Canal, harbour and pond owners need silt taken out without draining the water or bringing in a floating dredger. Contractors who do this work want a remote-controlled tracked dredging robot that crawls over the bed, gathers the silt and sends it ashore as slurry. One operator steers it from the bank by sight, often at dusk.

It works in silt, sand, weed and lost rope. It travels on a small lorry, passes site gates, and is lowered by crane or hauled out by a rope. Wear parts must be replaceable in a site workshop.

The contractor's shore station supplies oil, flushing water, power and a serial link through one umbilical. Its delivery hose is 4 inch.

The maker is a small steel fabrication and machine shop. At this volume it can't pay for stamping dies or injection moulds, and its foundry doesn't pour high-chrome wear iron. This is a middle-priced product.

| Target or limit | Value |
|---|---|
| Yearly volume | 60 |
| Suction head, width | 900 mm |
| Output, short line | 200 m³/h |
| Output at 2.5 bar | at least 120 m³/h |
| Stones that must pass | 15 mm |
| Working depth | 50 m, electrics to IP68 |
| Head's lower edge, from track level | 40 mm below to 140 mm above |
| Travel speed | at least 14 m/min |
| Slope | 20° |
| Mean ground pressure, in air | at most 20 kPa |
| Length x width x height, without umbilical and delivery hose | at most 2,000 x 1,100 x 950 mm |
| Mass | at most 550 kg |
| Hauling and lifting points | twice its own weight |
| Oil supply | 90 L/min at 16 MPa |
| Electric supply | 24 V, 10 A |
| Delivery connection | 101.6 mm hose bore |

# The design

**Where the pump goes**

Depth settles the first choice. A pump ashore would be easy to reach, but 50 m of slurry at a density of 1.2 weighs as much as 10 m of water more than the water around it. Suction can't supply that, so the pump goes down with the robot. In the hull it would draw through a 4 inch hose that flexes with the head and that sand wears from inside. I put it on the head, behind the gathering gear, with a short steel duct.

A plain mouth 900 mm wide could do without gathering gear. But 200 m³/h is 0.056 m³/s, and sand needs about 2.2 m/s. That leaves 0.025 m² of mouth, a slit 28 mm high, which would draw mostly at its middle. So an auger of 146 mm feeds both ways to the centre. A motor at one end would take width from the flights, so a bevel gearbox sits in the middle, where the duct begins.

**What gets in must get out**

The cage and the floor grate have slots 18 mm wide. Inside, the flights run 20 mm from the trough (93 mm radius less 73), and the impeller about 20 mm from the cutwaters. A stone that enters can therefore leave. Trough, skid and grate are 450 HB wear steel. The trough is bent to 16 mm inside radius, where mild sheet gets 5 mm.

The auger motor gives 100 ml/r at 14 MPa, or 223 N m in theory. Through 1:1 spur gears and the 1:2 bevel box I count on 330 N m, with a 400 N m peak under the gearbox's 450. With 10 L/min it turns at 50 r/min. The end journals float axially, so hood and auger need not match exactly in length.

**Pump**

After 10 L/min for the auger and 4 for the tracks, 76 L/min remain. A 32 ml/r motor then turns at 2,375 r/min and drives the shaft directly. Hoses and valve lose 2.1 MPa; the remaining 13.9 MPa gives 71 N m in theory, and I count on 64, which is 15.9 kW. 50 m of umbilical in 18 mm bore would lose about 1.2 MPa more each way.

The 210 mm impeller has a rim speed of 26.1 m/s, so its ideal pressure is 6.8 bar. Swept vanes give about 45 to 50% of that near their best flow, 3.1 to 3.4 bar, where 2.5 is asked. A 40 ml/r motor would have the same power and wear the pump more slowly, but at its 1,900 r/min the ideal is 4.4 bar and 50% of it only 2.2. At 2.5 bar I expect 138 m³/h, or 9.6 kW, which asks 60% of the pump. A double volute splits the flow between two stubs that flank the auger motor. Each carries 69 m³/h, 2.4 m/s in a 4 inch hose. The hoses meet in a Y on site.

Without high-chrome iron, casing and impeller are sand-cast 42CrMo4, hardened and then ground. The casing's walls and the impeller's vanes have 1.5° of draft. The liner is a separate wear-steel ring, and steel shims under the bearing housing restore the impeller's 1 mm gap.

**Lift**

Two box arms carry the head. A single central cylinder would stand where the pump is, so two stand outside the arms. Each has a 40 mm bore and a 25 mm rod: 766 mm² at 16 MPa pulls 12.3 kN. Their lever is shortest with the head fully up, 58 mm, which gives 1,420 N m in theory; I count on 1,150. There the auger hangs 545 mm ahead of the pivots, and 40 kg of slurry takes 214 N m. The rest would hold 175 kg even if all of it hung at the auger, and pump and arms sit much nearer the pivots; the head is still to be weighed. A counterbalance valve holds the head, and the cylinders' stroke sets its range: 10° down, 25° up.

The arms turn on 25 mm stainless pins in bronze bushes. The frame's four lugs are reamed in line after welding, through 30 mm holes in the cheeks.

**Tracks**

At the 550 kg limit the robot weighs 5.4 kN, so 20 kPa needs 0.27 m². Two bought belts 180 mm wide, on wheels 870 mm apart, give 0.31 m².

Each wheel drive (100 ml/r, 1:5, with brake) gives 450 N m on a pitch radius of 133.7 mm, or 3.4 kN. Both give 6.7 kN. At 479 kg a 20° slope takes 1.6 kN, which leaves plenty for mud and turning.

In reverse both runs of a belt pull on its idler: 6.7 kN. A rigid tensioner would pass a trapped stone's full force into the bearings, so a spring stands behind the idler, caged at 6.8 kN (129 N/mm x 53 mm). A softer cage would let the belt slacken in ordinary reverse. A grease cylinder sets the sag; a screw would seize in silt.

Three greased bottom rollers a side help carry the weight, on hardened axles held between the 8 mm frame plate and a 6 mm side plate. The frame is S355, tied by 60 x 80 x 3 mm box beams.

**A hull full of water**

A dry hull would need a lid that holds 0.5 MPa over 0.24 m², or 121 kN. I let the hull flood. Its tub and upper panels are 4 mm mild sheet, laser-cut, bent and welded, and need no stamping dies. Only the electrics stay dry. The board's vessel is an aluminium tube 170 mm across with a 5 mm wall (0.5 x 85 / 5 = 8.5 MPa of hoop stress), and a cast bell covers the valve coils. The bell's flat 7 mm walls bear more, and are still to be worked out, as are the vessel's flat lids. Every cable ends in a wet-mate plug under the hatch, so neither is opened when hull or lamps come off.

Five cartridge valves sit in one milled manifold. Flow regulators keep the speeds of tracks, lift and auger apart from their loads. A stop button on the transmitter and one ashore each drop the oil pump and the 24 V; the valves centre and the track brakes close.

**Hoses, hauling, assembly**

Hoses that cross the lift are longer than either end of its range needs. The flushing hoses are 398 mm for 377. The pump's pressure hose is a free loop of 510 mm. The strain rope has its own shackle and runs straight astern, so a haul loads neither the hose clamp nor the hoses.

Frame and head are welded and painted first. Drives, rollers, tensioners and belts follow, then manifold and vessel, then the finished head on its pins, and last the hull. For service the cage comes off with 20 screws. Once the spray bar, the auger's motor and the gear case with its bush and dowels are off, and the four end screws and the gearbox's spacer are out, the auger leaves forwards with its journals. To change a belt, the side plate and the upper front spacer come off, the grease is let out and the idler goes back 20 mm.

**Check against the brief**

- Head width: met, 900 mm. The slots span 830 mm, so passes must overlap.
- 200 m³/h, and 120 m³/h at 2.5 bar: the first to be tested, the second missed with 50 m of umbilical as drawn. The vanes' 3.1 bar covers the 2.5, and at 60% efficiency the motor's power gives 138 m³/h there (15.9 kW x 0.6 / 250 kPa), but only about 1.7 bar at 200 m³/h. With 50 m of umbilical counted, 138 falls to about 115, a miss: its oil hoses must be wider. The buyer must say how long a short line is.
- Stones of 15 mm: met, 18 mm slots and at least 19 mm of clearance behind them.
- Weed and lost rope: to be tested; nothing cuts what winds round the auger, which may need knives.
- Depth 50 m and IP68: to be tested, bell gasket and shaft seals above all.
- Head's range: met, about 50 mm below track level; fully up, the duct's rear end is lowest, at about 165 mm.
- Speed: met, 19 r/min x 0.84 m = 16 m/min. It takes 19 L/min, so the pump must slow down meanwhile.
- Slope: pull met, 6.7 kN for 1.6; grip on silt to be tested, tipping forward downhill to be worked out.
- Ground pressure: met, 4.7 kN / 0.313 m² = 15 kPa.
- Size: met. Length is about 1,740 mm with the head up, width 970 mm over the spray bar's fittings, height at most 830 mm over the hose arches as now drawn; wider ones must stay under 950.
- Mass: met by estimate, 479 kg, to be weighed. I had aimed at 420.
- Hauling and lifting: 9.4 kN on the rope, or on the sling's four eyes, is twice the weight; to be proof-loaded.
- Oil: met, 76 + 10 + 4 = 90 L/min. Electricity: met, five coils 3 A and four lamps 3 A.
- Delivery connection: met at each of the two 101.6 mm stubs; the Y that joins them to one hose is not part of the robot yet, and must become so.
- Volume: suits cut plate, turning and sand casting. Price: not costed.

Weak spots, still open:

- The auger sweeps about 3.4 L a turn, or 10 m³/h at 50 r/min, so I promise no share of solids; the buyer must name his.
- Below 138 m³/h sand may settle in the two short hoses, so also at the 120 asked (2.1 m/s): the Y must sit right at the stubs.
- Hardened steel will wear faster than high-chrome iron; its life is to be tested.
- Trough, skid and grate are welded in, so the site workshop must cut them out and weld new ones in. Unless the buyer agrees to that, they must be bolted.
- At the drives' 540 N m peak in reverse, the idler yields about 10 mm of its 12; if belts then jump teeth, the relief valves must be set lower.
- One that can't stay: with the head up, the pump's pressure hose bends to little over three diameters, about 75 mm, where even compact hose of 16 mm bore is rated for about 100, and a burst would spray oil at 16 MPa. Before release all the oil hoses, which are drawn about as tightly, must be laid out anew on their maker's least radius: outside within the 120 mm left in height, and in the hull with elbow fittings where straight ones leave no room to turn. This need is missed: the model still has the tight bends.
- There is no camera and no position feedback, so in murky water the operator works half blind. Steering by sight is missed there: a marker float or sonar must be added.

design.py (build123d, millimetres) builds the pieces and their assembly, and ends with product, the parts list, where each made piece names the folder of its shop programs. Its other words: bodies: what moves as one, the first standing still; joins: how the copies of a body hold; joints: a tree, each at 0 in the pose drawn; stops: copies that meet at the end of a range; loops: pins that close a linkage; couples: gears, screws, belts and cables; rolls: how it runs on the floor; springs: their two ends; cables: drawn only; order: each copy with the way it comes from, and how far; show: about six seconds of the product at work; along: threaded on before the wire is fixed; digs: goes into the ground; yearly: how many are made in a year; spec: the ratings, loads, sizes and flows of such a product; drives: what moves each axis; tools: tool points with their payload. Part 1 of 5:

FILE: design.py
"""Tracked dredging robot with a 900 mm suction head, fed with oil from a shore station. The head points to -y."""

import functools
import math

from build123d import *


SIDES = (-1, 1)  # the robot's right, then its left
SHEET = 4  # hull, tub, hood and cage
BEND_R = 5
RUN = 0.08  # play of a pin in its bush
TIGHT, CLOSURE = 0.07, 0.04  # a bush in its seat. Arm and roller bushes are reamed after pressing; the quill's is bored wider by what it closes
SNUG = 0.01  # the ring of a ball bearing that turns against its load: k5 on a shaft, M7 in a bore
PITCH = {3: 0.5, 4: 0.7, 5: 0.8, 6: 1, 8: 1.25, 10: 1.5, 12: 1.75, 16: 2, 20: 2.5}
CLEAR = {3: 3.2, 6: 6.6, 8: 9, 10: 11, 12: 13.5}
KEY_W, KEY_H, KEY_SUNK, KEY_L = 8, 7, 4, 28  # DIN 6885 for shafts of 22 to 30

# Tracks: rubber belt 180 x 60 x 43
TRACK_X, TRACK_W, LINK, LINKS, TEETH = 390, 180, 60, 43, 14
PITCH_R = TEETH * LINK / math.tau
WHEEL_Y = (LINKS - TEETH) * LINK / 4
WHEEL_Z, BELT_IN, BELT_OUT = 160, 126, 146
LUG_W, LUG_SWING, LUG_KNEE = 20, 14, 36
HORN_IN, HORN_OUT, HORN_H = 14, 32, 18
WHEEL_T, TOOTH_R = 20, 137
FRAME_GAP, FRAME_T, SIDE_T = 52, 8, 6  # from the belt's middle to each plate
PLATE_Y, PLATE_L, PLATE_Z = -25, 584, (82, 222)
POST_Y = [PLATE_Y + step for step in (-265, -155, 0, 155, 265)]
POST_Z, ROLLER_Z, CARRIER_Z = 198, 94, 248
CARRIER_Y = (-215, -5, 205)
AXLE_D, AXLE_THREAD, ROLLER_BUSH_D, ROLLER_BUSH_L, THRUST_T = 20, 22, 26, 25, 3
AXLE_SPIGOT, AXLE_SPIGOT_L, AXLE_HOLE, GREASE_WAY, TOMMY_HOLE = 14, 5, 14.3, 6, 6
WAIST_D, WAIST_L = 13, 46  # of a spacer, where the recoil spring passes under it
COVER_D, COVER_T, COVER_S, COVER_PCD, COVER_HOLE = 160, 4, 70, 124, 8
DRIVE_PILOT, DRIVE_PCD, DRIVE_HUB, SPROCKET_PCD = 100, 122, 150, 171
DRIVE_RATIO, TRAVEL_MOTOR_L = 5, 150
IDLER_SEAT, IDLER_PCD, IDLER_FLANGE, IDLER_THREAD = 72, 94, 12, 22
YOKE_GAP, YOKE_T, YOKE_H, YOKE_Y, YOKE_BASE_T, RECOIL = 34, 8, 48, -300, 20, 12
TAKE_UP, RETRACT, SLIDER_L, SLIDER_H, SLIDE_FACE, SLIDE_PLAY = 20, 20, 40, 30, (56, 64), 0.3  # the idler goes forward as the belt wears, and back to change it
PUSH_ROD_D, ROD_THREAD, GUIDE_D, SPRING_DROP = 20, 44, 20.5, 5  # the spring's line lies under the idler's axle, between the rollers' treads
# In reverse both runs of the belt pull on the idler: 2 x 450 N m / 133.7 mm = 6.7 kN. The spring has 129 N/mm: 6.8 kN as caged, and 8.4 kN at full recoil,
# where it has 700 MPa with the coil's curvature counted, and 36 mm or more left to solid (EN 13906 asks 26)
SPRING_FREE, SPRING_D, SPRING_WIRE, SPRING_COILS, SPRING_PLAY = 348, 65, 13, 16, 1.5
CUP_Y, CUP_D, CUP_BORE, CUP_L, CUP_FLOOR, CUP_FLANGE = 20, 54, 44, 70, 12, 6
CUP_GUIDE_Y, PUSH_ROD_L = CUP_Y + CUP_FLANGE + RETRACT + 6, CUP_Y + ROD_THREAD - YOKE_Y
SEAT_Y, SEAT_T, SEAT_H, SEAT_RIB_L, SEAT_RIB_AT, GREASE_VALVE_Y = 190, 12, 68, 88, 20, 232
ADJUSTER_D, ADJUSTER_L, ADJUSTER_BORE, ADJUSTER_STEM = 50, 66, 35, 28
SPRING_Z = WHEEL_Z - SPRING_DROP

# Chassis and hull; the hull's sizes are those of its inside
BEAM_W, BEAM_H, BEAM_WALL, BEAM_Y, BRACE_Z = 60, 80, 3, (-102, 185), 400
DRIVE_BRACE_Y, FRAME_RIB_Y, FRAME_RIB_Z, ACCESS_HOLE = 348, (225, 465), 237, 20
BEAM_L = 2 * (TRACK_X - FRAME_GAP - FRAME_T)
FLOOR_Z, TUB_X, FLARE_Z, SEAM_Z, HULL_X = 226, 272, 350, 390, 351
WALL_Y, WALL_T, REAR_Y, CHEEK_Y, NOSE_Y = -240, 6, 470, -342, -505
CREASE_Z, CREASE_RISE, BAND_IN, BAND_UP = 474, 0.1, 22, 58
ROOF_X, ROOF_Y, ROOF_Z, ROOF_RISE, ROOF_L = 270, -135, 598, 0.075, 530
TAIL_Z, CHEEK_Z = 545, 490
SIDE_SCREWS = [(-215, 405), (-105, 405), (130, 405), (285, 405), (405, 405), (317, 470), (424, 470)]
RAIL_T, WELD_NUT_HOLE = 8, 8
REAR_RIB_Z, REAR_RIB_W, LEG_TOP, NOSE_RIB_Z = 494, 66, 530, 300
LID_W, LID_L, LID_T, LID_FROM, LID_RIM = 524, 462, 3, 8, 18
BRACKET_Y, BRACKET_W, BRACKET_T, BRACKET_Z, BRACKET_CUT, LEG_X = 750, 520, 8, (570, 696), (85, 38), 45
SLEEVE_D, SLEEVE_CLAMP, SLEEVE_CLAMP_D, SLEEVE_CLAMP_W, ARCH_X, FERRULE_D, GUARD_T = 64, (178, 636), 68, 25, 60, 34, 1.5
EYE_HOLE, EYE_R, FRONT_EYE, REAR_EYE, ROPE_EYE = 18, 21, (-326, 516), (560, 532), (500, 250)  # for 1 t shackles: a four-leg sling, and the strain rope
REAMER_HOLE = 30  # in the cheeks, on the axis of the arms' pivots
FRONT_LAMP, REAR_LAMP = (227, -280, 583), (205, 470, 712)
PIPE_D, PIPE_WALL, PIPE_BEND, PIPE_FRONT, PIPE_KNEE = 22, 2, 44, -300, 245
REAR_PIPE_X, REAR_PIPE_AT = 270, 502
CLAMP_Y, CLAMP_H, TALL_CLAMP_H, CLAMP_SPAN, CLAMP_W = (-20, 205), 24, 42, 34, 26

# Head: x across, y rearward, z along the pump, from the hood's middle
HEAD = Pos(0, -770, 186) * Rot(-15, 0, 0)
HEAD_W, END_T = 900, 6
HOOD_X = HEAD_W / 2 - END_T
BROW_TIP, CREST, NAPE, HEEL, TOE, CHIN, NOSE = (-64, 130), (42, 130), (100, 96), (100, -20), (-2, -162), (-41, -158), (-114, -46)
HOOD_TOP, HOOD_BACK = CREST[1], NAPE[0]
SLOTS, SLOT_PITCH, SLOT_W = 30, 28, 18
UPPER_ROWS, LOWER_ROWS, SLOT_L = (52, 102, 152), (32, 82), 44
CAGE_SCREW_X = [105 * (k - 3.5) for k in range(8)]
RAIL_W, CAGE_SIDE_X, CAGE_SIDE_AT = 26, 424, (104, 34)
END_SCREWS = [(75 * math.cos(math.radians(a)), 75 * math.sin(math.radians(a))) for a in (94, 219)]
ARM_X, ARM_W, ARM_T, PIVOT, KNEE, ARM_FOOT = 207, 40, 5, (390, 341), (190, 305), 15
ARM_R, ARM_BOSS_D, ARM_BUSH_D, ARM_LUG_T = 38, 50, 32, 8
LIFT_RANGE, ROD_TRAVEL = (-10, 25), (-31.5, 14.5)  # the ends of the cylinders' stroke stop the head
PIN_D, FORK_W, KEEPER_T, KEEPER_AT, KEEPER_SPAN = 25, 62, 4, 21, 26
RAM_X, RAM_BASE, RAM_EYE, RAM_LUG_T, EYE_W = 315, (-365, 473), (80, 158), 12, 34
BARREL_D, BARREL_L, BORE_D, ROD_D, BANJO_AT = 54, 243, 40, 25, (68, 186)
BAR, BAR_X, BAR_END, BAR_BEND, NOZZLE_X, BAR_CLAMP_X = (-23, 192), 470, (40, 222), 33, (143, 382), (100, 420)

# Auger and its drive
# What passes the 18 mm slots of cage and grate passes the rest: the flights run 20 mm from all that stands still, and the impeller 20 mm from its cutwaters
AUGER_Y, AUGER_Z, AUGER_D, AUGER_PITCH, FLIGHT_T, FLIGHTS, FLIGHT_FROM, ROOT_GAP = 7, -50, 146, 122, 4, 5, 80, 1
TROUGH_FACET, TROUGH_FACETS, TROUGH_LIP, TROUGH_BEND_R, TROUGH_X, SKID_T = 25, 3, 8, 16, 408, 6
GRATE_SLOTS, GRATE_PITCH = 15, 54
TUBE_D, TUBE_WALL, TUBE_FROM, TUBE_TO = 60, 5, 74, 394
AUGER_HEX, HEX_PLAY, HUB_FROM, HUB_L, HUB_PIN, AUGER_FLOAT = 32, 0.4, 56, 54, (8, 60), 3  # each half can tilt on its hexagon
CARRIER_T, BEVEL_RATIO, BEVEL_D, BEVEL_W, SPACER_H = 8, 2, 130, 104, 45
MODULE, GEAR_TEETH, GEAR_W, GEAR_L, GEAR_BOSS_D, GEAR_Z, GEAR_BORE = 3, 22, 24, 33, 42, 137, 25
QUILL_D, QUILL_HEX, QUILL_HEX_L, QUILL_BUSH_D, QUILL_PILOT_L = 30, 24, 40, 38, 7
MOTOR_Y = AUGER_Y + MODULE * GEAR_TEETH
CASE_W, CASE_FRONT, CASE_H, CASE_FLOOR, CASE_LID_T = 140, -50, 41, 4, 8
CASE_POCKET, CASE_THREAD = MODULE * (GEAR_TEETH + 2) + 4, 14
CASE_SCREWS = [(x, y) for x in (-58, 58) for y in (0, 24)]
CASE_LID_SCREWS = [(side * x, y) for side in SIDES for x, y in ((58, -41), (42, MOTOR_Y + 44))]
DOWEL_D, DOWEL_L, DOWELS = 8, 60, [(x, -20) for x in (-58, 58)]  # they keep the gears' distance
FLANGE_PILOT, FLANGE_PILOT_L, FLANGE_PCD, MOTOR_SHAFT_L = 44.4, 2.6, 82.5, 44  # the square flange of small orbital motors, four M10
MOTOR_Z = HOOD_TOP + CASE_H + CASE_LID_T

# Slurry pump; it turns clockwise, seen from above
PUMP_Y, DECK_Z, DECK_T, DUCT_X, DUCT_RISE, DUCT_L, DUCT_LINTEL = 272, 95, 12, 120, 23, 354, -58
# Its two cutwaters stand opposite each other, before equal throats, so each outlet takes half the flow: 69 m3/h at 2.5 bar, which is 2.4 m/s in a 4 inch hose, and 3.4 m/s at the rated 200 m3/h.
# At the site two short hoses meet in a Y, and one 4 inch line goes ashore at twice that speed; sand settles under 2.2 to 2.4 m/s
VOLUTE_R, VOLUTE_SHIFT, CUTWATER, TONGUE_T, THROAT, THROAT_BEND = 129, 4, 48, 10, 35, 70
CASING_WALL, CASING_H, PLATE_T, SHIM_T = 12, 75, 10, 1
CORD, CORD_AT, CORD_GROOVE = 3, 5, (4, 2.3)  # O-ring cord, its distance from the wall, its groove
RING_CORD, RING_GROOVE = 2.5, (3.2, 2)  # O-rings round a spigot, and their grooves
STUB_X, STUB_Y, STUB_D, STUB_BORE, STUB_H = 116, 107, 101.6, 90, 68  # takes 4 inch hose
CASING_BOLTS = [(177, 125), (177, 188), (177, 334), (86, 429), (-45, 413), (-135, 325), (-144, 208), (-173, 130), (-55, 135), (55, 135)]  # into the deck
EAR_BOLTS, EAR_THREAD, BOSS_R = [(side * x, y) for side in SIDES for x, y in ((143, 51), (76, 60))], 16, 9
BACK_PLATE_Z = DECK_Z + CASING_H + PLATE_T
PUMP_Z = BACK_PLATE_Z + SHIM_T
LINER_D, LINER_RIM, LINER_LIP, LINER_T, EYE_D, LINER_PIN, LINER_PIN_R = 216, 228, 4, 12, 102, (6, 16), 80
IMPELLER_D, VANES, VANE_H, SHROUD_T, IMPELLER_BORE, NOSE_GAP = 210, 4, 44, 8, 24, 1
HOUSING_H, HOUSING_D, FOOT_D, FOOT_T, FOOT_PCD, SPIGOT_D, SPIGOT_L = 150, 104, 200, 16, 176, 100, 10
MOTOR_PILOT, MOTOR_PCD = 100, 125  # ISO 3019-2 100 B4
SHAFT_D, RADIAL_Z, THRUST_Z, CAP_Z, CAP_PCD = 30, 43, 69, 101, 76
RADIAL_FLOAT, SOCKET_SPARE = 1, 2  # room under the radial bearing's outer ring, and under the motor's shaft: the thrust pair alone locates the pump's shaft
SEAL_D, SEAL_FACE_Z, OIL_SEAL_Z = 28, 2, 27  # short mechanical seal, with the seat of EN 12756
OIL_ROOM_D, OIL_ROOM_Z = 110, (13, 25)  # 0.1 L of barrier oil between the two seals

# Valves and controls, under the lid
MANIFOLD, MANIFOLD_Y, STATION, GASKET_T = (290, 90, 112), 130, 48, 1
DEPTHS = {"B": 21, "P": 39, "A": 57, "pump": 66, "T": 90}  # of the drillings under the manifold's top
VALVE_X = [STATION * k for k in range(-2, 3)]  # auger, lift, right track, left track, pump
BELL_H, BELL_WALL, BELL_RIM = 112, 7, 10
BELL_SCREWS = [(STATION * (k - 2.5), y) for k in range(6) for y in (-38, 38)]  # between the ports
MANIFOLD_FEET = [(x, y) for x in (-120, 120) for y in (-30, 30)]
VESSEL, VESSEL_D, VESSEL_WALL, VESSEL_H, VESSEL_CAP_D, VESSEL_CAP_T, VESSEL_PCD = (-158, -58), 170, 5, 78, 204, 12, 186
BOARD, BOARD_HOLES, STANDOFF_H = (118, 94, 1.6), (108, 84), 10
ANODE_D, ANODE_H, ANODE_THREAD = 60, 16, 12
SMALL, LARGE, MAIN = 16, 22, 27  # ISO 9974-1 ports: a flat, machined face, on which the stud's captive ring seals
STUD_L, STUD_PITCH, STUD_BORE = {SMALL: 12, LARGE: 14, MAIN: 16}, {SMALL: 1.5, LARGE: 1.5, MAIN: 2}, {SMALL: 9, LARGE: 14, MAIN: 18}  # ISO 9974-2 stud ends
PORT_THREAD = {size: length + 3 for size, length in STUD_L.items()}


# ---------------------------------------------------------------- ways to draw

UP = (Align.CENTER, Align.CENTER, Align.MIN)
DOWN = (Align.CENTER, Align.CENTER, Align.MAX)
FLIP = Rot(180, 0, 0)
piece = functools.cache


def facing(origin, way, x_way=None):
    """A place whose z axis points that way."""
    return Plane(origin=origin, x_dir=x_way, z_dir=way).location


def across(side, x, y, z):
    """A place on one side of the robot: z points outward, x rearward."""
    return facing((side * x, y, z), (side, 0, 0), (0, 1, 0))


def upright(x):
    """The place of a plate that is drawn in y and z, with its middle at x."""
    return Plane.YZ.offset(x).location


def ring(diameter, count, start=0):
    return [Pos(diameter / 2 * math.cos(a), diameter / 2 * math.sin(a)) for a in (math.radians(start + 360 * k / count) for k in range(count))]


def each(places, *moves):
    return [place * move for place in places for move in moves]


def both_ends(z):
    return Pos(0, 0, z), Rot(180, 0, 0) * Pos(0, 0, z)


def raised(z, places):
    return [Pos(0, 0, z) * place for place in places]


def point(place, *local):
    return (place * Pos(*local)).position


def axis(place, local=(0, 0, 1)):
    return point(place, *local) - place.position


def outline(corners, radius=0):
    """A closed sketch through corners; a third number rounds that corner."""
    with BuildSketch() as sketch:
        Polygon(*[c[:2] for c in corners], align=None)
        for corner in corners:
            if r := corner[2] if len(corner) > 2 else radius:
                fillet(sketch.vertices().sort_by_distance((*corner[:2], 0))[0], r)
    face = sketch.face()
    return face if face.normal_at().Z > 0 else -face


def hexagon(flats):
    with BuildSketch() as sketch:
        RegularPolygon(flats / 2, 6, major_radius=False)
    return sketch.face()


def stepped(outside, inside=(), start=0, edge=0.5):
    """Half the section of a turned piece, from (diameter, length) steps up the z axis, with its outer corners chamfered."""
    def wall(steps):
        z, corners = start, []
        for d, length in steps:
            corners += [Vector(d / 2, z), Vector(d / 2, z + length)]
            z += length
        return corners
    corners = wall(outside) + wall(inside or [(0, sum(length for _, length in outside))])[::-1]
    broken = []
    for before, here, after in zip(corners[-1:] + corners, corners, corners[1:] + corners[:1]):
        a, b = here - before, after - here
        size = min(edge, a.length / 2.5, b.length / 2.5) if here.X > 0 and a.cross(b).Z > 0 else 0
        broken += [here - a.normalized() * size, here + b.normalized() * size] if size > 0.15 else [here]
    return Plane.XZ * outline([(p.X, p.Y) for p in broken])


def tapped(d, depth, pitch=None):
    """A blind tapped hole down from z = 0: the thread, the drilled run-out under it, and the drill's point."""
    pitch = pitch or PITCH[d]
    core, deep = round(d - pitch, 1) / 2, depth + 3 * pitch
    section = outline([(0, 0), (d / 2, 0), (d / 2, -depth), (core, -depth), (core, -deep), (0, -deep - core * math.tan(math.radians(20)))])
    return Solid.revolve(Plane.XZ * section, 360, Axis.Z)


def cut(tool, places):
    add([place * tool for place in places], clean=False, mode=Mode.SUBTRACT)


def drill(d, depth, places):
    cut(Solid.make_cylinder(d / 2, depth, Plane.XY.offset(-depth)), places)


def keyway(bore, z0, z1):
    """The hub's side of a key, along +x."""
    add(Solid.make_box(bore / 2 + KEY_H - KEY_SUNK + 0.3, KEY_W, z1 - z0, Plane((0, -KEY_W / 2, z0))), mode=Mode.SUBTRACT)


def key_seat(d, z, length):
    """The shaft's side of a key, along +x."""
    with BuildSketch(Plane.YZ.offset(d / 2 - KEY_SUNK)) as seat:
        with Locations((0, z)):
            SlotOverall(length, KEY_W, rotation=90)
    return seat.sketch


def folded(panels, inside, thickness=SHEET, radius=BEND_R, inward=False):
    """Bent sheet: flat panels, given by their corners, with a bend wherever two share an edge. The metal lies away from the point inside, or toward it."""
    loops, normals = [], []
    for panel in panels:
        loop = [Vector(p) for p in panel]
        normal = sum((a.cross(b) for a, b in zip(loop, loop[1:] + loop[:1])), Vector()).normalized()
        if (normal.dot(loop[0] - Vector(inside)) > 0) == inward:
            loop, normal = loop[::-1], -normal
        loops.append(loop)
        normals.append(normal)
    edges = [(i, k, loop[k], loop[(k + 1) % len(loop)]) for i, loop in enumerate(loops) for k in range(len(loop))]
    bends = [(i, k, j, m, (b - a).normalized()) for i, k, a, b in edges for j, m, c, d in edges if i < j and (a - d).length + (b - c).length < 0.01]
    shapes = []
    for i, k, j, m, along in bends:
        angle = normals[i].get_angle(normals[j])
        outer = normals[j].dot(along.cross(normals[i])) > 0
        setback = (radius if outer else radius + thickness) * math.tan(math.radians(angle / 2))
        for loop, first in ((loops[i], k), (loops[j], m)):
            for corner, neighbour in ((first, first - 1), ((first + 1) % len(loop), (first + 2) % len(loop))):
                way = (loop[neighbour] - loop[corner]).normalized()
                loop[corner] += way * (setback / way.cross(along).length)
        shapes.append((angle, outer))
    solids = [Solid.extrude(Face(Wire.make_polygon(loop)), normal * thickness) for loop, normal in zip(loops, normals)]
    for (i, k, j, m, along), (angle, outer) in zip(bends, shapes):
        base, up = loops[i][k], normals[i] * thickness
        spans = [sorted((loop[n % len(loop)] - base).dot(along) for n in (first, first + 1)) for loop, first in ((loops[i], k), (loops[j], m))]
        a, b = base + along * max(s[0] for s in spans), base + along * min(s[1] for s in spans)
        centre = a + normals[i] * (-radius if outer else radius + thickness)
        solids.append(Solid.revolve(Face(Wire.make_polygon([a, b, b + up, a + up])), angle, Axis(centre, normals[i].cross(normals[j]))))
    return solids[0].fuse(*solids[1:], tol=1e-4).clean()


def strip(section, half_width):
    """Panels of one width along a line of (y, z) corners."""
    return [[(-half_width, *a), (half_width, *a), (half_width, *b), (-half_width, *b)] for a, b in zip(section, section[1:])]


def slope(a, b):
    """The plane that runs across the robot from (y, z) a to b: x across, y from a to b."""
    return Plane(origin=(0, *a), x_dir=(1, 0, 0), z_dir=(0, a[1] - b[1], b[0] - a[0]))


def meet(*planes):
    a, b, c = (p.z_dir for p in planes)
    da, db, dc = (p.z_dir.dot(p.origin) for p in planes)
    return (b.cross(c) * da + c.cross(a) * db + a.cross(b) * dc) / a.dot(b.cross(c))


def mirrored(p):
    return Vector(-p.X, p.Y, p.Z)


def bent_tube(corners, radius):
    with BuildLine() as path:
        FilletPolyline(*corners, radius=radius)
    with BuildSketch(Plane(origin=corners[0], z_dir=corners[1] - corners[0])) as section:
        Circle(PIPE_D / 2)
        Circle(PIPE_D / 2 - PIPE_WALL, mode=Mode.SUBTRACT)
    return section.sketch, path.wire()


AT = {}  # the places of each piece's copies

# ---------------------------------------------------------------- standard parts

SCREW_HEADS = {"ISO4762": {3: (5.5, 3, 2.5), 6: (10, 6, 5), 8: (13, 8, 6), 10: (16, 10, 8), 12: (18, 12, 10)},
               "ISO7380": {6: (10.5, 3.3, 4), 8: (14, 4.4, 5), 10: (17.5, 5.5, 6)},
               "ISO4017": {8: (13, 5.3, 0), 10: (16, 6.4, 0), 12: (18, 7.5, 0)},
               "ISO10642": {10: (22.4, 6.2, 6)}, "ISO4026": {6: (6, 0, 3)}}


@piece
def make_screw(standard, d, length):
    head, high, socket = SCREW_HEADS[standard][d]
    with BuildPart() as screw:
        Cylinder(d / 2, length, align=DOWN)
        chamfer(screw.edges().sort_by(Axis.Z)[0], min(0.6, d / 8))
        if standard == "ISO4017":
            with BuildSketch():
                RegularPolygon(head / 2, 6, major_radius=False)
            extrude(amount=high)
        elif standard == "ISO10642":
            Cone(d / 2, head / 2, high, align=DOWN)
            high = 0
        elif standard == "ISO7380":
            with BuildSketch(Plane.XZ):
                with BuildLine():
                    Polyline((0.65 * socket, high), (0, high), (0, 0), (head / 2, 0), (head / 2, 0.15 * high))
                    RadiusArc((0.65 * socket, high), (head / 2, 0.15 * high), 0.6 * head)
                make_face()
            revolve(axis=Axis.Z)
        elif high:
            Cylinder(head / 2, high, align=UP)
        if socket:
            with BuildSketch(Plane.XY.offset(high)):
                RegularPolygon(socket / 2, 6, major_radius=False)
            extrude(amount=-0.35 * d, mode=Mode.SUBTRACT)
    return screw.part


@piece
def make_nut(d, flats, high):
    with BuildPart() as nut:
        with BuildSketch():
            RegularPolygon(flats / 2, 6, major_radius=False)
            Circle(d / 2, mode=Mode.SUBTRACT)
        extrude(amount=high)
    return nut.part


@piece
def make_weld_nut():
    """DIN 929 M6; its collar centres it in the sheet."""
    with BuildPart() as nut:
        add(make_nut(6, 10, 5))
        revolve(stepped([(WELD_NUT_HOLE - 0.1, 0.8)], [(6, 0.8)], -0.8, 0), Axis.Z)
    return nut.part


@piece
def make_dowel(d, length):
    with BuildPart() as dowel:
        revolve(stepped([(d, length)], edge=d / 8), Axis.Z)
    return dowel.part


@piece
def make_ring(bore, outside, high):
    """Washers, sleeves and the rings of bearings."""
    with BuildPart() as part:
        revolve(stepped([(outside, high)], [(bore, high)], edge=0), Axis.Z)
    return part.part


@piece
def make_shaft_seal(bore, outside, high):
    """As it is free: the lip is drawn into the shaft, and the rubber rim into its seat."""
    with BuildPart() as seal:
        revolve(stepped([(outside + 0.3, high)], [(bore + 1, 2), (bore - 1.4, high - 4), (bore + 1, 2)], edge=0.6), Axis.Z)
    return seal.part


@piece
def make_inner_ring(bore, outside, width):
    return make_ring(bore, bore + 0.32 * (outside - bore), width)


@piece
def make_outer_ring(bore, outside, width):
    """With the balls and seals, which stand back from the faces."""
    race, seal = outside - 0.3 * (outside - bore), bore + 0.33 * (outside - bore)
    with BuildPart() as part:
        revolve(stepped([(outside, width)], [(race, 0.5), (seal, width - 1), (race, 0.5)], edge=0), Axis.Z)
    return part.part


@piece
def make_o_ring(bore, cord):
    with BuildPart() as part:
        Torus((bore + cord) / 2, cord / 2)
    return part.part


@piece
def make_key(length):
    with BuildPart() as key:
        extrude(key_seat(2 * KEY_SUNK, 0, length), KEY_H)
    return key.part


def fitting_length(size):
    return 2.5 * size


@piece
def make_fitting(size):
    """A straight port fitting with the hose's crimped ferrule."""
    bore = STUD_BORE[size]
    with BuildPart() as fitting:
        revolve(stepped([(size, STUD_L[size]), (size + 1, 0.8 * size), (size + 5, 1.7 * size)], [(bore, STUD_L[size] + fitting_length(size))], -STUD_L[size], 1), Axis.Z)
        extrude(hexagon(size + 5 + (size == SMALL)), size / 2)
        drill(bore, size / 2, [Pos(0, 0, size / 2)])
    return fitting.part


def port(size):
    return Solid.make_cylinder(size / 2, PORT_THREAD[size], Plane.XY.offset(-PORT_THREAD[size]))


@piece
def make_grommet(hole, wall, bore):
    with BuildPart() as grommet:
        revolve(stepped([(hole + 4, 3), (hole, wall), (hole + 10, 4)], [(bore, wall + 7)], -wall - 3, 1), Axis.Z)
    return grommet.part


SOCKET_H, SOCKET_STUD, SOCKET_THREAD, PLUG_THREAD, PLUG_L = 18, 8, 10, 10, 40


@piece
def make_socket(d):
    """Wet-mate bulkhead socket, with its face seal; its leads are potted in the stud."""
    with BuildPart() as socket:
        revolve(stepped([(d, SOCKET_STUD), (d + 2, SOCKET_H)], [(d - 5, 4), (0, SOCKET_STUD + SOCKET_H - 4)], -SOCKET_STUD, 1), Axis.Z)
        extrude(hexagon(d + 6), 6)
    return socket.part


@piece
def make_wet_plug(d, cable):
    """Moulded on its cable; it has a key, and a locking sleeve."""
    with BuildPart() as plug:
        revolve(stepped([(d + 7, PLUG_THREAD + 14), (d + 3, 14), (cable + 4, PLUG_L - 28)], [(d + 2, PLUG_THREAD), (0, PLUG_L - 6), (cable, 6)], -PLUG_THREAD, 1), Axis.Z)
    return plug.part


# ---------------------------------------------------------------- tracks

def on_belt(run):
    """A place on the belt, run mm along its pitch line from the rear: x across, y along, z outward from the wheel's centre."""
    arc, straight = math.pi * PITCH_R, 2 * WHEEL_Y
    half, run = divmod(run + arc / 2, arc + straight)
    here = Pos(0, WHEEL_Y, 0) * Rot(math.degrees(min(run, arc) / PITCH_R) - 180, 0, 0)
    return Rot(180 * half, 0, 0) * Pos(0, -max(run - arc, 0), 0) * here


@piece
def make_track():
    """Zigzag lugs outside; inside, a pocket for a sprocket tooth and two guide horns at each link."""
    zigzag = [(-TRACK_W / 2, -LUG_SWING), (-LUG_KNEE, LUG_SWING), (LUG_KNEE, -LUG_SWING), (TRACK_W / 2, LUG_SWING)]
    lug = outline([(x, y - LUG_W / 2) for x, y in zigzag] + [(x, y + LUG_W / 2) for x, y in zigzag[::-1]])
    lug = Solid.extrude(Pos(0, 0, BELT_OUT - 4) * lug, (0, 0, WHEEL_Z - BELT_OUT + 6))
    horn = Solid.extrude(Plane.YZ * outline([(-14, BELT_IN + 2), (-5, BELT_IN - HORN_H), (5, BELT_IN - HORN_H), (14, BELT_IN + 2)]), (HORN_OUT - HORN_IN, 0, 0))
    pocket = Solid.make_box(WHEEL_T + 4, 34, 18, Plane((-WHEEL_T / 2 - 2, -17, BELT_IN - 5)))
    with BuildPart() as track:
        with BuildSketch(Plane.YZ):
            SlotCenterToCenter(2 * WHEEL_Y, 2 * BELT_OUT)
            SlotCenterToCenter(2 * WHEEL_Y, 2 * BELT_IN, mode=Mode.SUBTRACT)
        extrude(amount=TRACK_W / 2, both=True)
        add([on_belt(LINK * (k + 0.5)) * part for k in range(LINKS) for part in (lug, Pos(HORN_IN, 0, 0) * horn, Pos(-HORN_OUT, 0, 0) * horn)])
        cut(pocket, [on_belt(LINK * k) for k in range(LINKS)])
        with BuildSketch(Plane.YZ):
            SlotCenterToCenter(2 * WHEEL_Y, 2 * WHEEL_Z)
        extrude(amount=TRACK_W, both=True, mode=Mode.INTERSECT)
    return track.part


POSTS = [(y, POST_Z) for y in POST_Y] + [(y, ROLLER_Z) for y in POST_Y[::4]]
ROLLERS = [(y, ROLLER_Z) for y in POST_Y[1:4]]
CARRIERS = [(y, CARRIER_Z) for y in CARRIER_Y]


FRAME_LOW = PLATE_Z[0] - 10


@piece
def make_frame_plate():
    """Carries the wheel drive, the axles, and the slot that guides the idler"""
    low, high, tip, end = FRAME_LOW, CARRIER_Z + 18, -WHEEL_Y - TAKE_UP - 48, WHEEL_Y + 85
    with BuildPart() as plate:
        with BuildSketch():
            add(outline([(tip, WHEEL_Z - 60, 40), (-320, low, 30), (end, low, 60), (end, WHEEL_Z + 88, 60), (230, high, 30), (-250, high, 30), (tip, WHEEL_Z + 60, 40)]))
            with Locations(*POSTS, *ROLLERS, *CARRIERS):
                Circle(AXLE_HOLE / 2, mode=Mode.SUBTRACT)
            with Locations((GREASE_VALVE_Y, SPRING_Z)):
                Circle(ACCESS_HOLE / 2, mode=Mode.SUBTRACT)
            with Locations((WHEEL_Y, WHEEL_Z)):
                Circle(DRIVE_PILOT / 2 + 0.2, mode=Mode.SUBTRACT)
                with Locations(*ring(DRIVE_PCD, 6)):
                    Circle(CLEAR[10] / 2, mode=Mode.SUBTRACT)
            with Locations((-WHEEL_Y + (RETRACT - TAKE_UP) / 2, WHEEL_Z)):
                RectangleRounded(SLIDER_L + RETRACT + TAKE_UP, SLIDER_H + 2 * SLIDE_PLAY, 3, mode=Mode.SUBTRACT)
        extrude(amount=FRAME_T / 2, both=True)
    return plate.part


@piece
def make_side_plate():
    with BuildPart() as plate:
        with BuildSketch():
            with Locations((PLATE_Y, sum(PLATE_Z) / 2)):
                RectangleRounded(PLATE_L, PLATE_Z[1] - PLATE_Z[0], 4)
            with Locations(*POSTS, *ROLLERS):
                Circle(AXLE_HOLE / 2, mode=Mode.SUBTRACT)
        extrude(amount=SIDE_T / 2, both=True)
    return plate.part


AXLE_END, AXLE_MIDDLE = FRAME_GAP + AXLE_SPIGOT_L, facing((AXLE_D / 2, 0, 0), (1, 0, 0))


@piece
def make_axle():
    """Roller axle, hardened and ground under bushes and seals. Its spigots sit in the frame's two plates, and a bar in the cross hole holds it for its first screw.
    With the outer screw out, a grease gun reaches the roller through the drilling, and purges the seals"""
    spigot = (AXLE_SPIGOT, AXLE_SPIGOT_L)
    with BuildPart() as axle:
        revolve(stepped([spigot, (AXLE_D - RUN, 2 * FRAME_GAP), spigot], start=-AXLE_END), Axis.Z)
        cut(tapped(10, AXLE_THREAD), both_ends(AXLE_END))
        drill(GREASE_WAY, AXLE_END, [Pos(0, 0, AXLE_END)])
        drill(TOMMY_HOLE, AXLE_D, [AXLE_MIDDLE])
    return axle.part


@piece
def make_spacer():
    """Ties the side plate to the frame"""
    spigot, end = (AXLE_SPIGOT, AXLE_SPIGOT_L), (AXLE_D, FRAME_GAP - WAIST_L / 2)
    with BuildPart() as spacer:
        revolve(stepped([spigot, end, (WAIST_D, WAIST_L), end, spigot], start=-AXLE_END), Axis.Z)
        cut(tapped(10, AXLE_THREAD), both_ends(AXLE_END))
        drill(TOMMY_HOLE, AXLE_D, [AXLE_MIDDLE])
    return spacer.part


ROLLER_HALF, ROLLER_GROOVE, ROLLER_SEAL, CARRIER_BORE = FRAME_GAP - THRUST_T - 0.3, 2 * HORN_OUT + 8, (AXLE_D - RUN, 35, 7), AXLE_D + 0.2
ROLLER_BOSS_D, ROLLER_HOLE_D, ROLLER_HOLES, SEAL_SEAT = 48, 22, raised(ROLLER_HALF, ring(83, 6)), ROLLER_SEAL[2] + 1


@piece
def make_roller():
    """Two treads that straddle the belt's horns; the room between its bushes is packed with grease"""
    d, tread, groove, seal = 2 * (ROLLER_Z - WHEEL_Z + BELT_IN), 12, ROLLER_GROOVE, SEAL_SEAT
    boss, seats = ROLLER_HALF - groove / 2 - tread, [(ROLLER_SEAL[1], seal), (ROLLER_BUSH_D, ROLLER_BUSH_L)]
    with BuildPart() as roller:
        revolve(stepped([(ROLLER_BOSS_D, boss), (d, tread), (46, groove), (d, tread), (ROLLER_BOSS_D, boss)], seats + [(24, 2 * (ROLLER_HALF - seal - ROLLER_BUSH_L))] + seats[::-1], -ROLLER_HALF), Axis.Z)
        drill(ROLLER_HOLE_D, 2 * ROLLER_HALF, ROLLER_HOLES)
    return roller.part


@piece
def make_roller_bush():
    """A roller's two bushes are reamed in line after pressing, before its seals go in"""
    with BuildPart() as bush:
        revolve(stepped([(ROLLER_BUSH_D + TIGHT, ROLLER_BUSH_L)], [(AXLE_D, ROLLER_BUSH_L)], -ROLLER_BUSH_L), Axis.Z)
    return bush.part


@piece
def make_thrust_washer():
    """Takes a road roller's side load in a turn, and shields its seal"""
    with BuildPart() as washer:
        with BuildSketch():
            Circle(ROLLER_BOSS_D / 2)
            Circle(AXLE_D / 2 + 0.15, mode=Mode.SUBTRACT)
        extrude(amount=THRUST_T)
    return washer.part


CARRIER_HALF = FRAME_GAP - 0.5


@piece
def make_carrier_roller():
    """Acetal, greased on its axle between two seals"""
    d, groove, seat = 2 * (WHEEL_Z + BELT_IN - CARRIER_Z), ROLLER_GROOVE, (ROLLER_SEAL[1], SEAL_SEAT)
    tread = CARRIER_HALF - groove / 2
    with BuildPart() as roller:
        revolve(stepped([(d, tread), (34, groove), (d, tread)], [seat, (CARRIER_BORE, 2 * (CARRIER_HALF - SEAL_SEAT)), seat], -CARRIER_HALF, 1), Axis.Z)
    return roller.part


@piece
def make_carrier_collar():
    with BuildPart() as collar:
        with BuildSketch():
            Circle(21)
            Circle(AXLE_HOLE / 2, mode=Mode.SUBTRACT)
        extrude(amount=SIDE_T)
    return collar.part


SPROCKET_HOLES = ring(SPROCKET_PCD, TEETH // 2)


@piece
def make_sprocket():
    with BuildPart() as sprocket:
        with BuildSketch():
            Circle(BELT_IN - 0.1)
            with PolarLocations(0, TEETH):
                add(outline([(BELT_IN - 4, -15), (TOOTH_R, -7, 4), (TOOTH_R, 7, 4), (BELT_IN - 4, 15)]))
            Circle(DRIVE_HUB / 2 + 0.2, mode=Mode.SUBTRACT)
            with Locations(*SPROCKET_HOLES):
                Circle(CLEAR[10] / 2, mode=Mode.SUBTRACT)
        extrude(amount=WHEEL_T / 2, both=True)
    return sprocket.part


DRIVE_FACE = -FRAME_GAP - FRAME_T
TRAVEL_PORT_Y = (-30, 6)
TRAVEL_PORTS = [facing((y, 0, DRIVE_FACE - TRAVEL_MOTOR_L), (0, 0, -1)) for y in TRAVEL_PORT_Y]


@piece
def make_travel_motor():
    """Orbital motor, with the spring-applied brake and the balance valve"""
    with BuildPart() as motor:
        revolve(stepped([(88, 34), (92, 24), (84, 42), (96, TRAVEL_MOTOR_L - 100)], [(0, 40), (60, 16), (26, TRAVEL_MOTOR_L - 56)], DRIVE_FACE - TRAVEL_MOTOR_L, 2), Axis.Z)
        cut(port(SMALL), TRAVEL_PORTS)
    return motor.part


@piece
def make_travel_rotor():
    """The motor's rotor and shaft, with the reducer's sun wheel"""
    with BuildPart() as rotor:
        revolve(stepped([(59, 15), (25.8, TRAVEL_MOTOR_L + 33.5), (29, 24)], start=DRIVE_FACE - TRAVEL_MOTOR_L + 40.5), Axis.Z)
    return rotor.part


@piece
def make_drive_spindle():
    """The reducer's fixed part, with its taper bearings and metal face seal"""
    with BuildPart() as spindle:
        revolve(stepped([(DRIVE_PILOT, FRAME_T), (DRIVE_HUB, 18), (96, 26), (118, 14), (96, 16)], [(26, 82)], DRIVE_FACE), Axis.Z)
        drill(10, 17, [facing((0, 0, -FRAME_GAP), (0, 0, -1), (1, 0, 0)) * hole for hole in ring(DRIVE_PCD, 6)])
    return spindle.part


@piece
def make_drive_hub():
    """The reducer's turning part, with its ring gear and planets"""
    with BuildPart() as hub:
        revolve(stepped([(DRIVE_HUB, 9), (190, 14), (DRIVE_HUB, COVER_S + WHEEL_T / 2)],
                        [(96.2, 24.8), (118.2, 14.4), (96.2, 16.3), (26.2, 6), (30, 25), (0, COVER_S - 53.5)], -33), Axis.Z)
        drill(10, 14, [Pos(0, 0, -WHEEL_T / 2) * hole for hole in SPROCKET_HOLES])
        drill(8, 14, [Pos(0, 0, COVER_S) * hole for hole in ring(COVER_PCD, 6, 30)])
    return hub.part


@piece
def make_wheel_cover():
    with BuildPart() as cover:
        with BuildSketch():
            Circle(COVER_D / 2)
            Circle(COVER_HOLE / 2, mode=Mode.SUBTRACT)
            with Locations(*ring(COVER_PCD, 6, 30)):
                Circle(CLEAR[8] / 2, mode=Mode.SUBTRACT)
        extrude(amount=COVER_T)
    return cover.part


IDLER_WINDOWS, IDLER_NIPPLE_TURN = 166, 30
IDLER_NIPPLE = Rot(0, 0, IDLER_NIPPLE_TURN) * facing((IDLER_SEAT / 2, 0, 0), (1, 0, 0))


@piece
def make_idler():
    """Runs on the steel cores, between the horns. The hub's grease nipple lies in a slot, and is reached in a window"""
    with BuildPart() as idler:
        with BuildSketch():
            Circle(BELT_IN - 0.1)
            Circle(IDLER_SEAT / 2 + 0.2, mode=Mode.SUBTRACT)
            with Locations(*ring(IDLER_PCD, 6)):
                Circle(CLEAR[8] / 2, mode=Mode.SUBTRACT)
            with Locations(*ring(IDLER_WINDOWS, 6, IDLER_NIPPLE_TURN)):
                Circle(25, mode=Mode.SUBTRACT)
            Rectangle(IDLER_WINDOWS / 2, 12, rotation=IDLER_NIPPLE_TURN, align=(Align.MIN, Align.CENTER), mode=Mode.SUBTRACT)
        extrude(amount=WHEEL_T / 2, both=True)
    return idler.part


B6205, B6006, B7206 = (25, 52, 15), (30, 55, 13), (30, 62, 16)
IDLER_LAND, IDLER_BORE, IDLER_SEAL = 8, 46, (32, 52, 7)


@piece
def make_idler_hub():
    """Grease enters between the bearings, and leaves under the seals' lips"""
    half, flange = YOKE_GAP - 2, IDLER_FLANGE
    with BuildPart() as hub:
        revolve(stepped([(IDLER_SEAT, half - WHEEL_T / 2 - flange), (112, flange), (IDLER_SEAT, half + WHEEL_T / 2)],
                        [(B6205[1] - SNUG, half - IDLER_LAND), (IDLER_BORE, 2 * IDLER_LAND), (B6205[1] - SNUG, half - IDLER_LAND)], -half), Axis.Z)
        drill(6, IDLER_SEAT / 2, [IDLER_NIPPLE])
        drill(8, flange, [Pos(0, 0, -WHEEL_T / 2) * hole for hole in ring(IDLER_PCD, 6)])
    return hub.part


@piece
def make_idler_axle():
    seat = YOKE_GAP - IDLER_LAND
    with BuildPart() as axle:
        revolve(stepped([(B6205[0], seat), (31, 2 * IDLER_LAND), (B6205[0], seat)], start=-YOKE_GAP), Axis.Z)
        cut(tapped(12, IDLER_THREAD), both_ends(YOKE_GAP))
    return axle.part


SEAL_SLEEVE_L, SEAL_SLEEVE_BORE = YOKE_GAP - IDLER_LAND - B6205[2], B6205[0] + 0.1


@piece
def make_seal_sleeve(stock=0):
    """The hardened and ground track of an idler's or the auger's seal. It is set in retaining compound, and comes off with heat when worn"""
    with BuildPart() as sleeve:
        revolve(stepped([(IDLER_SEAL[0] + stock, SEAL_SLEEVE_L)], [(SEAL_SLEEVE_BORE - stock, SEAL_SLEEVE_L)], edge=0.5 + stock / 2), Axis.Z)
    return sleeve.part


@piece
def make_yoke_arm():
    reach = WHEEL_Y + YOKE_Y + YOKE_BASE_T
    with BuildPart() as arm:
        with BuildSketch():
            Circle(YOKE_H / 2)
            Rectangle(reach, YOKE_H, align=(Align.MIN, Align.CENTER))
            Circle(CLEAR[12] / 2, mode=Mode.SUBTRACT)
        extrude(amount=YOKE_T)
    return arm.part


@piece
def make_yoke_base():
    with BuildPart() as base:
        with BuildSketch():
            Rectangle(2 * YOKE_GAP, YOKE_H - 2 * SPRING_DROP)
            Circle(PUSH_ROD_D / 2, mode=Mode.SUBTRACT)
        extrude(amount=YOKE_BASE_T)
    return base.part


NUT_H, JAM_NUT_H, SPRING_WASHER_T = 18, 10, 5
SPRING_Y = YOKE_Y + YOKE_BASE_T + SPRING_WASHER_T
SPRING_L, SPRING_BORE = CUP_Y - SPRING_Y, SPRING_D - 2 * SPRING_WIRE


@piece
def make_push_rod():
    """M20 at both ends. With the spring held in a press, the nuts in the cup cage it"""
    with BuildPart() as rod:
        revolve(stepped([(PUSH_ROD_D, PUSH_ROD_L)], edge=1.5), Axis.Z)
    return rod.part


@piece
def make_spring_washer():
    with BuildPart() as washer:
        with BuildSketch():
            Circle(SPRING_D / 2)
            Circle((PUSH_ROD_D + 1) / 2, mode=Mode.SUBTRACT)
        extrude(amount=SPRING_WASHER_T)
    return washer.part


@piece
def make_recoil_spring():
    """The room that the coils take as fitted"""
    return make_ring(SPRING_BORE, SPRING_D, SPRING_L)


SPRING_GUIDES, SPRING_GUIDE_BORE = 3, PUSH_ROD_D - 0.1
SPRING_GUIDE_L = (SPRING_L - RECOIL - 4) / SPRING_GUIDES


@piece
def make_spring_guide():
    """Acetal. Three, pressed onto the push rod, keep the spring centred and straight, and spare its paint"""
    with BuildPart() as guide:
        revolve(stepped([(SPRING_BORE - SPRING_PLAY, SPRING_GUIDE_L)], [(SPRING_GUIDE_BORE, SPRING_GUIDE_L)], edge=1.5), Axis.Z)
    return guide.part


@piece
def make_spring_cup():
    """The grease cylinder moves it, and with it the caged spring and the idler; the push rod recoils into it"""
    with BuildPart() as cup:
        revolve(stepped([(SPRING_D, CUP_FLANGE), (CUP_D, CUP_L - CUP_FLANGE)], [(GUIDE_D, CUP_FLOOR), (CUP_BORE, CUP_L - CUP_FLOOR)], edge=1), Axis.Z)
    return cup.part


@piece
def make_cup_guide():
    with BuildPart() as guide:
        with BuildSketch():
            Rectangle(2 * FRAME_GAP, CUP_D + 2 * FRAME_T + 2)
            Circle(CUP_D / 2 + 0.25, mode=Mode.SUBTRACT)
        extrude(amount=FRAME_T)
    return guide.part


GREASE_PORT = facing((0, ADJUSTER_STEM / 2 - 2, GREASE_VALVE_Y - SEAT_Y), (0, 1, 0))
GREASE_VALVE_L = FRAME_GAP + FRAME_T - GREASE_PORT.position.Y


@piece
def make_adjuster_barrel():
    """The grease cylinder that sets the belt's sag. Its stem passes through the seat, and takes the valve behind the crossbeam"""
    stem = GREASE_PORT.position.Z + 14
    with BuildPart() as barrel:
        revolve(stepped([(ADJUSTER_D, ADJUSTER_L), (ADJUSTER_STEM, stem)], [(ADJUSTER_BORE, ADJUSTER_L - 4), (5, stem - 6), (0, 10)], -ADJUSTER_L, 1), Axis.Z)
        drill(18, 3, [GREASE_PORT * Pos(0, 0, 3)])
        drill(10, 8, [GREASE_PORT])
        drill(4, GREASE_PORT.position.Y, [GREASE_PORT])
    return barrel.part


@piece
def make_adjuster_piston():
    """Its nose enters the cup, and stops the push rod at full recoil"""
    nose = YOKE_Y + PUSH_ROD_L + RECOIL - CUP_Y
    with BuildPart() as piston:
        revolve(stepped([(CUP_BORE - 0.2, CUP_L - nose), (CUP_D, 6), (ADJUSTER_BORE - 0.06, SEAT_Y - 4 - RETRACT - CUP_Y - CUP_L - 6)], start=nose, edge=1), Axis.Z)
    return piston.part


@piece
def make_grease_nipple(d, neck):
    """DIN 71412 head on a hexagon of that length."""
    with BuildPart() as nipple:
        revolve(stepped([(d, 6), (d - 1, neck), (4.8, 3), (6.5, 4)], start=-6, edge=1), Axis.Z)
        with BuildSketch():
            RegularPolygon((d + 1 + 3 * (d > 8)) / 2, 6, major_radius=False)
        extrude(amount=neck)
    return nipple.part


@piece
def make_spring_seat():
    with BuildPart() as seat:
        with BuildSketch():
            Rectangle(2 * FRAME_GAP, SEAT_H)
            Circle(ADJUSTER_STEM / 2 + 0.25, mode=Mode.SUBTRACT)
        extrude(amount=SEAT_T)
    return seat.part


@piece
def make_seat_rib():
    """One over and one under the adjuster's stem lead the spring's thrust into the frame, at the crossbeam"""
    with BuildPart() as rib:
        extrude(outline([(0, 0), (FRAME_GAP + 30, 0), (FRAME_GAP + 30, 12), (12, SEAT_RIB_L), (0, SEAT_RIB_L)]), WALL_T / 2, both=True)
    return rib.part


PAD_T, SLIDER_NECK, SLIDER_FLANGE = FRAME_GAP - YOKE_GAP - YOKE_T - SLIDE_PLAY, FRAME_T + 2 * SLIDE_PLAY, 8
SLIDER_T = SLIDER_NECK + SLIDER_FLANGE


@piece
def make_slider():
    """Its neck runs in the frame's slot; its flange and the pad take the plate between them, and keep the idler upright"""
    with BuildPart() as slider:
        with BuildSketch():
            RectangleRounded(SLIDER_L, SLIDER_H, 4)
        extrude(amount=SLIDER_NECK)
        with BuildSketch(Plane.XY.offset(SLIDER_NECK)):
            RectangleRounded(*SLIDE_FACE, 4)
        extrude(amount=SLIDER_FLANGE)
        drill(CLEAR[12], SLIDER_T, [Pos(0, 0, SLIDER_T)])
    return slider.part


@piece
def make_slide_pad():
    with BuildPart() as pad:
        with BuildSketch():
            RectangleRounded(*SLIDE_FACE, 4)
            Circle(CLEAR[12] / 2, mode=Mode.SUBTRACT)
        extrude(amount=PAD_T)
    return pad.part


COVER_HUB_H = COVER_S - YOKE_GAP - YOKE_T


@piece
def make_cover_hub():
    """A dish on the yoke that carries the front wheel's cover"""
    high = COVER_HUB_H
    with BuildPart() as hub:
        revolve(stepped([(YOKE_H, 6), (COVER_D - 18, high - 6)], [(CLEAR[12], 12), (104, high - 12)], edge=1), Axis.Z)
        drill(8, high - 6, [Pos(0, 0, high) * hole for hole in ring(COVER_PCD, 6, 30)])
    return hub.part


def in_track(places, s=0):
    """Places in both tracks, s mm outward from the belt's middle."""
    return [across(side, TRACK_X + s, y, z) for side in SIDES for y, z in places]


def behind(y):
    return [facing((side * TRACK_X, y, SPRING_Z), (0, 1, 0), (1, 0, 0)) for side in SIDES]

REAR_WHEELS, FRONT_WHEELS = in_track([(WHEEL_Y, WHEEL_Z)]), in_track([(-WHEEL_Y, WHEEL_Z)])
ADJUSTERS = [place * Rot(0, 0, 90 * side) for side, place in zip(SIDES, behind(SEAT_Y))]  # their grease valves face inward, through the frame
AT.update({
    "Track": [Pos(side * TRACK_X, 0, WHEEL_Z) for side in SIDES],
    "Frame plate": [upright(side * (TRACK_X - FRAME_GAP - FRAME_T / 2)) for side in SIDES],
    "Side plate": [upright(side * (TRACK_X + FRAME_GAP + SIDE_T / 2)) for side in SIDES],
    "Axle": in_track(ROLLERS + CARRIERS), "Spacer": in_track(POSTS),
    "Axle bolt": each(in_track(ROLLERS + CARRIERS + POSTS, DRIVE_FACE), FLIP),
    "Side plate screw": in_track(ROLLERS + POSTS, FRAME_GAP + SIDE_T),
    "Roller": in_track(ROLLERS),
    "Roller bush": each(in_track(ROLLERS), *both_ends(ROLLER_HALF - SEAL_SEAT)),
    "Roller seal": each(in_track(ROLLERS), *both_ends(ROLLER_HALF - SEAL_SEAT)),
    "Thrust washer": each(in_track(ROLLERS), *both_ends(FRAME_GAP - THRUST_T)),
    "Carrier roller": in_track(CARRIERS),
    "Carrier seal": each(in_track(CARRIERS), *both_ends(CARRIER_HALF - SEAL_SEAT)),
    "Carrier collar": in_track(CARRIERS, FRAME_GAP),
    "Carrier bolt": in_track(CARRIERS, FRAME_GAP + SIDE_T),
    "Travel motor": REAR_WHEELS, "Travel rotor": REAR_WHEELS, "Drive spindle": REAR_WHEELS, "Drive hub": REAR_WHEELS, "Sprocket": REAR_WHEELS,
    "Drive bolt": each(REAR_WHEELS, *[FLIP * hole for hole in raised(-DRIVE_FACE, ring(DRIVE_PCD, 6))]),
    "Sprocket screw": each(REAR_WHEELS, *raised(WHEEL_T / 2, SPROCKET_HOLES)),
    "Wheel cover": each(REAR_WHEELS + FRONT_WHEELS, Pos(0, 0, COVER_S)),
    "Cover screw": each(REAR_WHEELS + FRONT_WHEELS, *raised(COVER_S + COVER_T, ring(COVER_PCD, 6, 30))),
    "Idler": FRONT_WHEELS, "Idler hub": FRONT_WHEELS, "Idler axle": FRONT_WHEELS, "Idler nipple": each(FRONT_WHEELS, IDLER_NIPPLE),
    "Idler screw": each(FRONT_WHEELS, *raised(WHEEL_T / 2, ring(IDLER_PCD, 6))),
    "Idler inner ring": each(FRONT_WHEELS, *both_ends(IDLER_LAND)),
    "Idler outer ring": each(FRONT_WHEELS, *both_ends(IDLER_LAND)),
    "Seal sleeve": each(FRONT_WHEELS, *both_ends(IDLER_LAND + B6205[2])),
    "Idler seal": each(FRONT_WHEELS, *both_ends(IDLER_LAND + B6205[2] + 1)),
    "Yoke arm": each(FRONT_WHEELS, *both_ends(YOKE_GAP)),
    "Yoke base": behind(YOKE_Y), "Push rod": behind(YOKE_Y),
    "Tension nut": behind(CUP_Y + CUP_FLOOR), "Jam nut": behind(CUP_Y + CUP_FLOOR + NUT_H),
    "Spring washer": behind(SPRING_Y - SPRING_WASHER_T), "Spring guide": each(behind(SPRING_Y), *[Pos(0, 0, k * SPRING_GUIDE_L) for k in range(SPRING_GUIDES)]),
    "Recoil spring": behind(SPRING_Y), "Spring cup": behind(CUP_Y), "Cup guide": behind(CUP_GUIDE_Y), "Spring seat": behind(SEAT_Y),
    "Seat rib": [Pos(side * (TRACK_X - FRAME_GAP), SEAT_Y + SEAT_T, SPRING_Z + way * SEAT_RIB_AT) * Rot(0, 90 - 90 * side, 0) for side in SIDES for way in SIDES],
    "Adjuster barrel": ADJUSTERS, "Adjuster piston": behind(CUP_Y), "Grease valve": each(ADJUSTERS, GREASE_PORT),
    "Slide pad": each(FRONT_WHEELS, FLIP * Pos(0, 0, YOKE_GAP + YOKE_T)),
    "Slider": each(FRONT_WHEELS, FLIP * Pos(0, 0, YOKE_GAP + YOKE_T + PAD_T)),
    "Slider bolt": each(FRONT_WHEELS, FLIP * Pos(0, 0, YOKE_GAP + YOKE_T + PAD_T + SLIDER_T)),
    "Cover hub": each(FRONT_WHEELS, Pos(0, 0, YOKE_GAP + YOKE_T)),
    "Yoke screw": each(FRONT_WHEELS, Pos(0, 0, YOKE_GAP + YOKE_T + 12)),
})


# ---------------------------------------------------------------- chassis and hull

def crease(y):
    return Vector(HULL_X, y, CREASE_Z + CREASE_RISE * y)


def shoulder_foot(y):
    return crease(y) + Vector(-BAND_IN, 0, BAND_UP)


def facet(foot, top):
    """A facet of the hull's left side that stands on a line along the creases: x rearward, y up the facet."""
    along = Vector(0, 1, CREASE_RISE)
    return Plane(origin=foot, x_dir=along, z_dir=along.cross(top - foot))


def wall_at(y):
    return Plane(origin=(0, y, 0), z_dir=(0, 1, 0))


ROOF_FRONT = Vector(ROOF_X, ROOF_Y, ROOF_Z)
BROW_FOOT = shoulder_foot(WALL_Y)
ROOF_END = (ROOF_Y + ROOF_L, ROOF_Z + ROOF_RISE * ROOF_L)
BAND, SHOULDER = facet(crease(0), shoulder_foot(0)), facet(shoulder_foot(0), ROOF_FRONT)
ROOF, BROW = slope((ROOF_Y, ROOF_Z), ROOF_END), slope((WALL_Y, BROW_FOOT.Z), (ROOF_Y, ROOF_Z))
TAIL, CHEEK = slope(ROOF_END, (REAR_Y, TAIL_Z)), slope((CHEEK_Y, CHEEK_Z), (WALL_Y, BROW_FOOT.Z))
ROOF_REAR, TAIL_SIDE = meet(ROOF, TAIL, SHOULDER), meet(TAIL, SHOULDER, BAND)
TAIL_FOOT, CHEEK_TIP = meet(TAIL, BAND, wall_at(REAR_Y)), meet(CHEEK, BAND, wall_at(CHEEK_Y))
HULL_MIDDLE = (0, 100, 450)
WALL_FRONT = WALL_Y - WALL_T


def outside(plane, x, y):
    """A place on the outer face of a panel of the hull."""
    return plane.location * Pos(x, y, SHEET)


def on_shoulder(side, y):
    left = outside(SHOULDER, y, 24)
    flip = mirrored if side < 0 else Vector
    return facing(flip(left.position), flip(axis(left)), SHOULDER.x_dir)


SHOULDER_CLAMPS = [on_shoulder(side, y) for side in SIDES for y in CLAMP_Y]
ROOF_CLAMPS = [outside(ROOF, side * ARCH_X, REAR_PIPE_AT) for side in SIDES]
CLAMP_HOLES = [Pos(0, y * CLAMP_SPAN / 2) for y in SIDES]
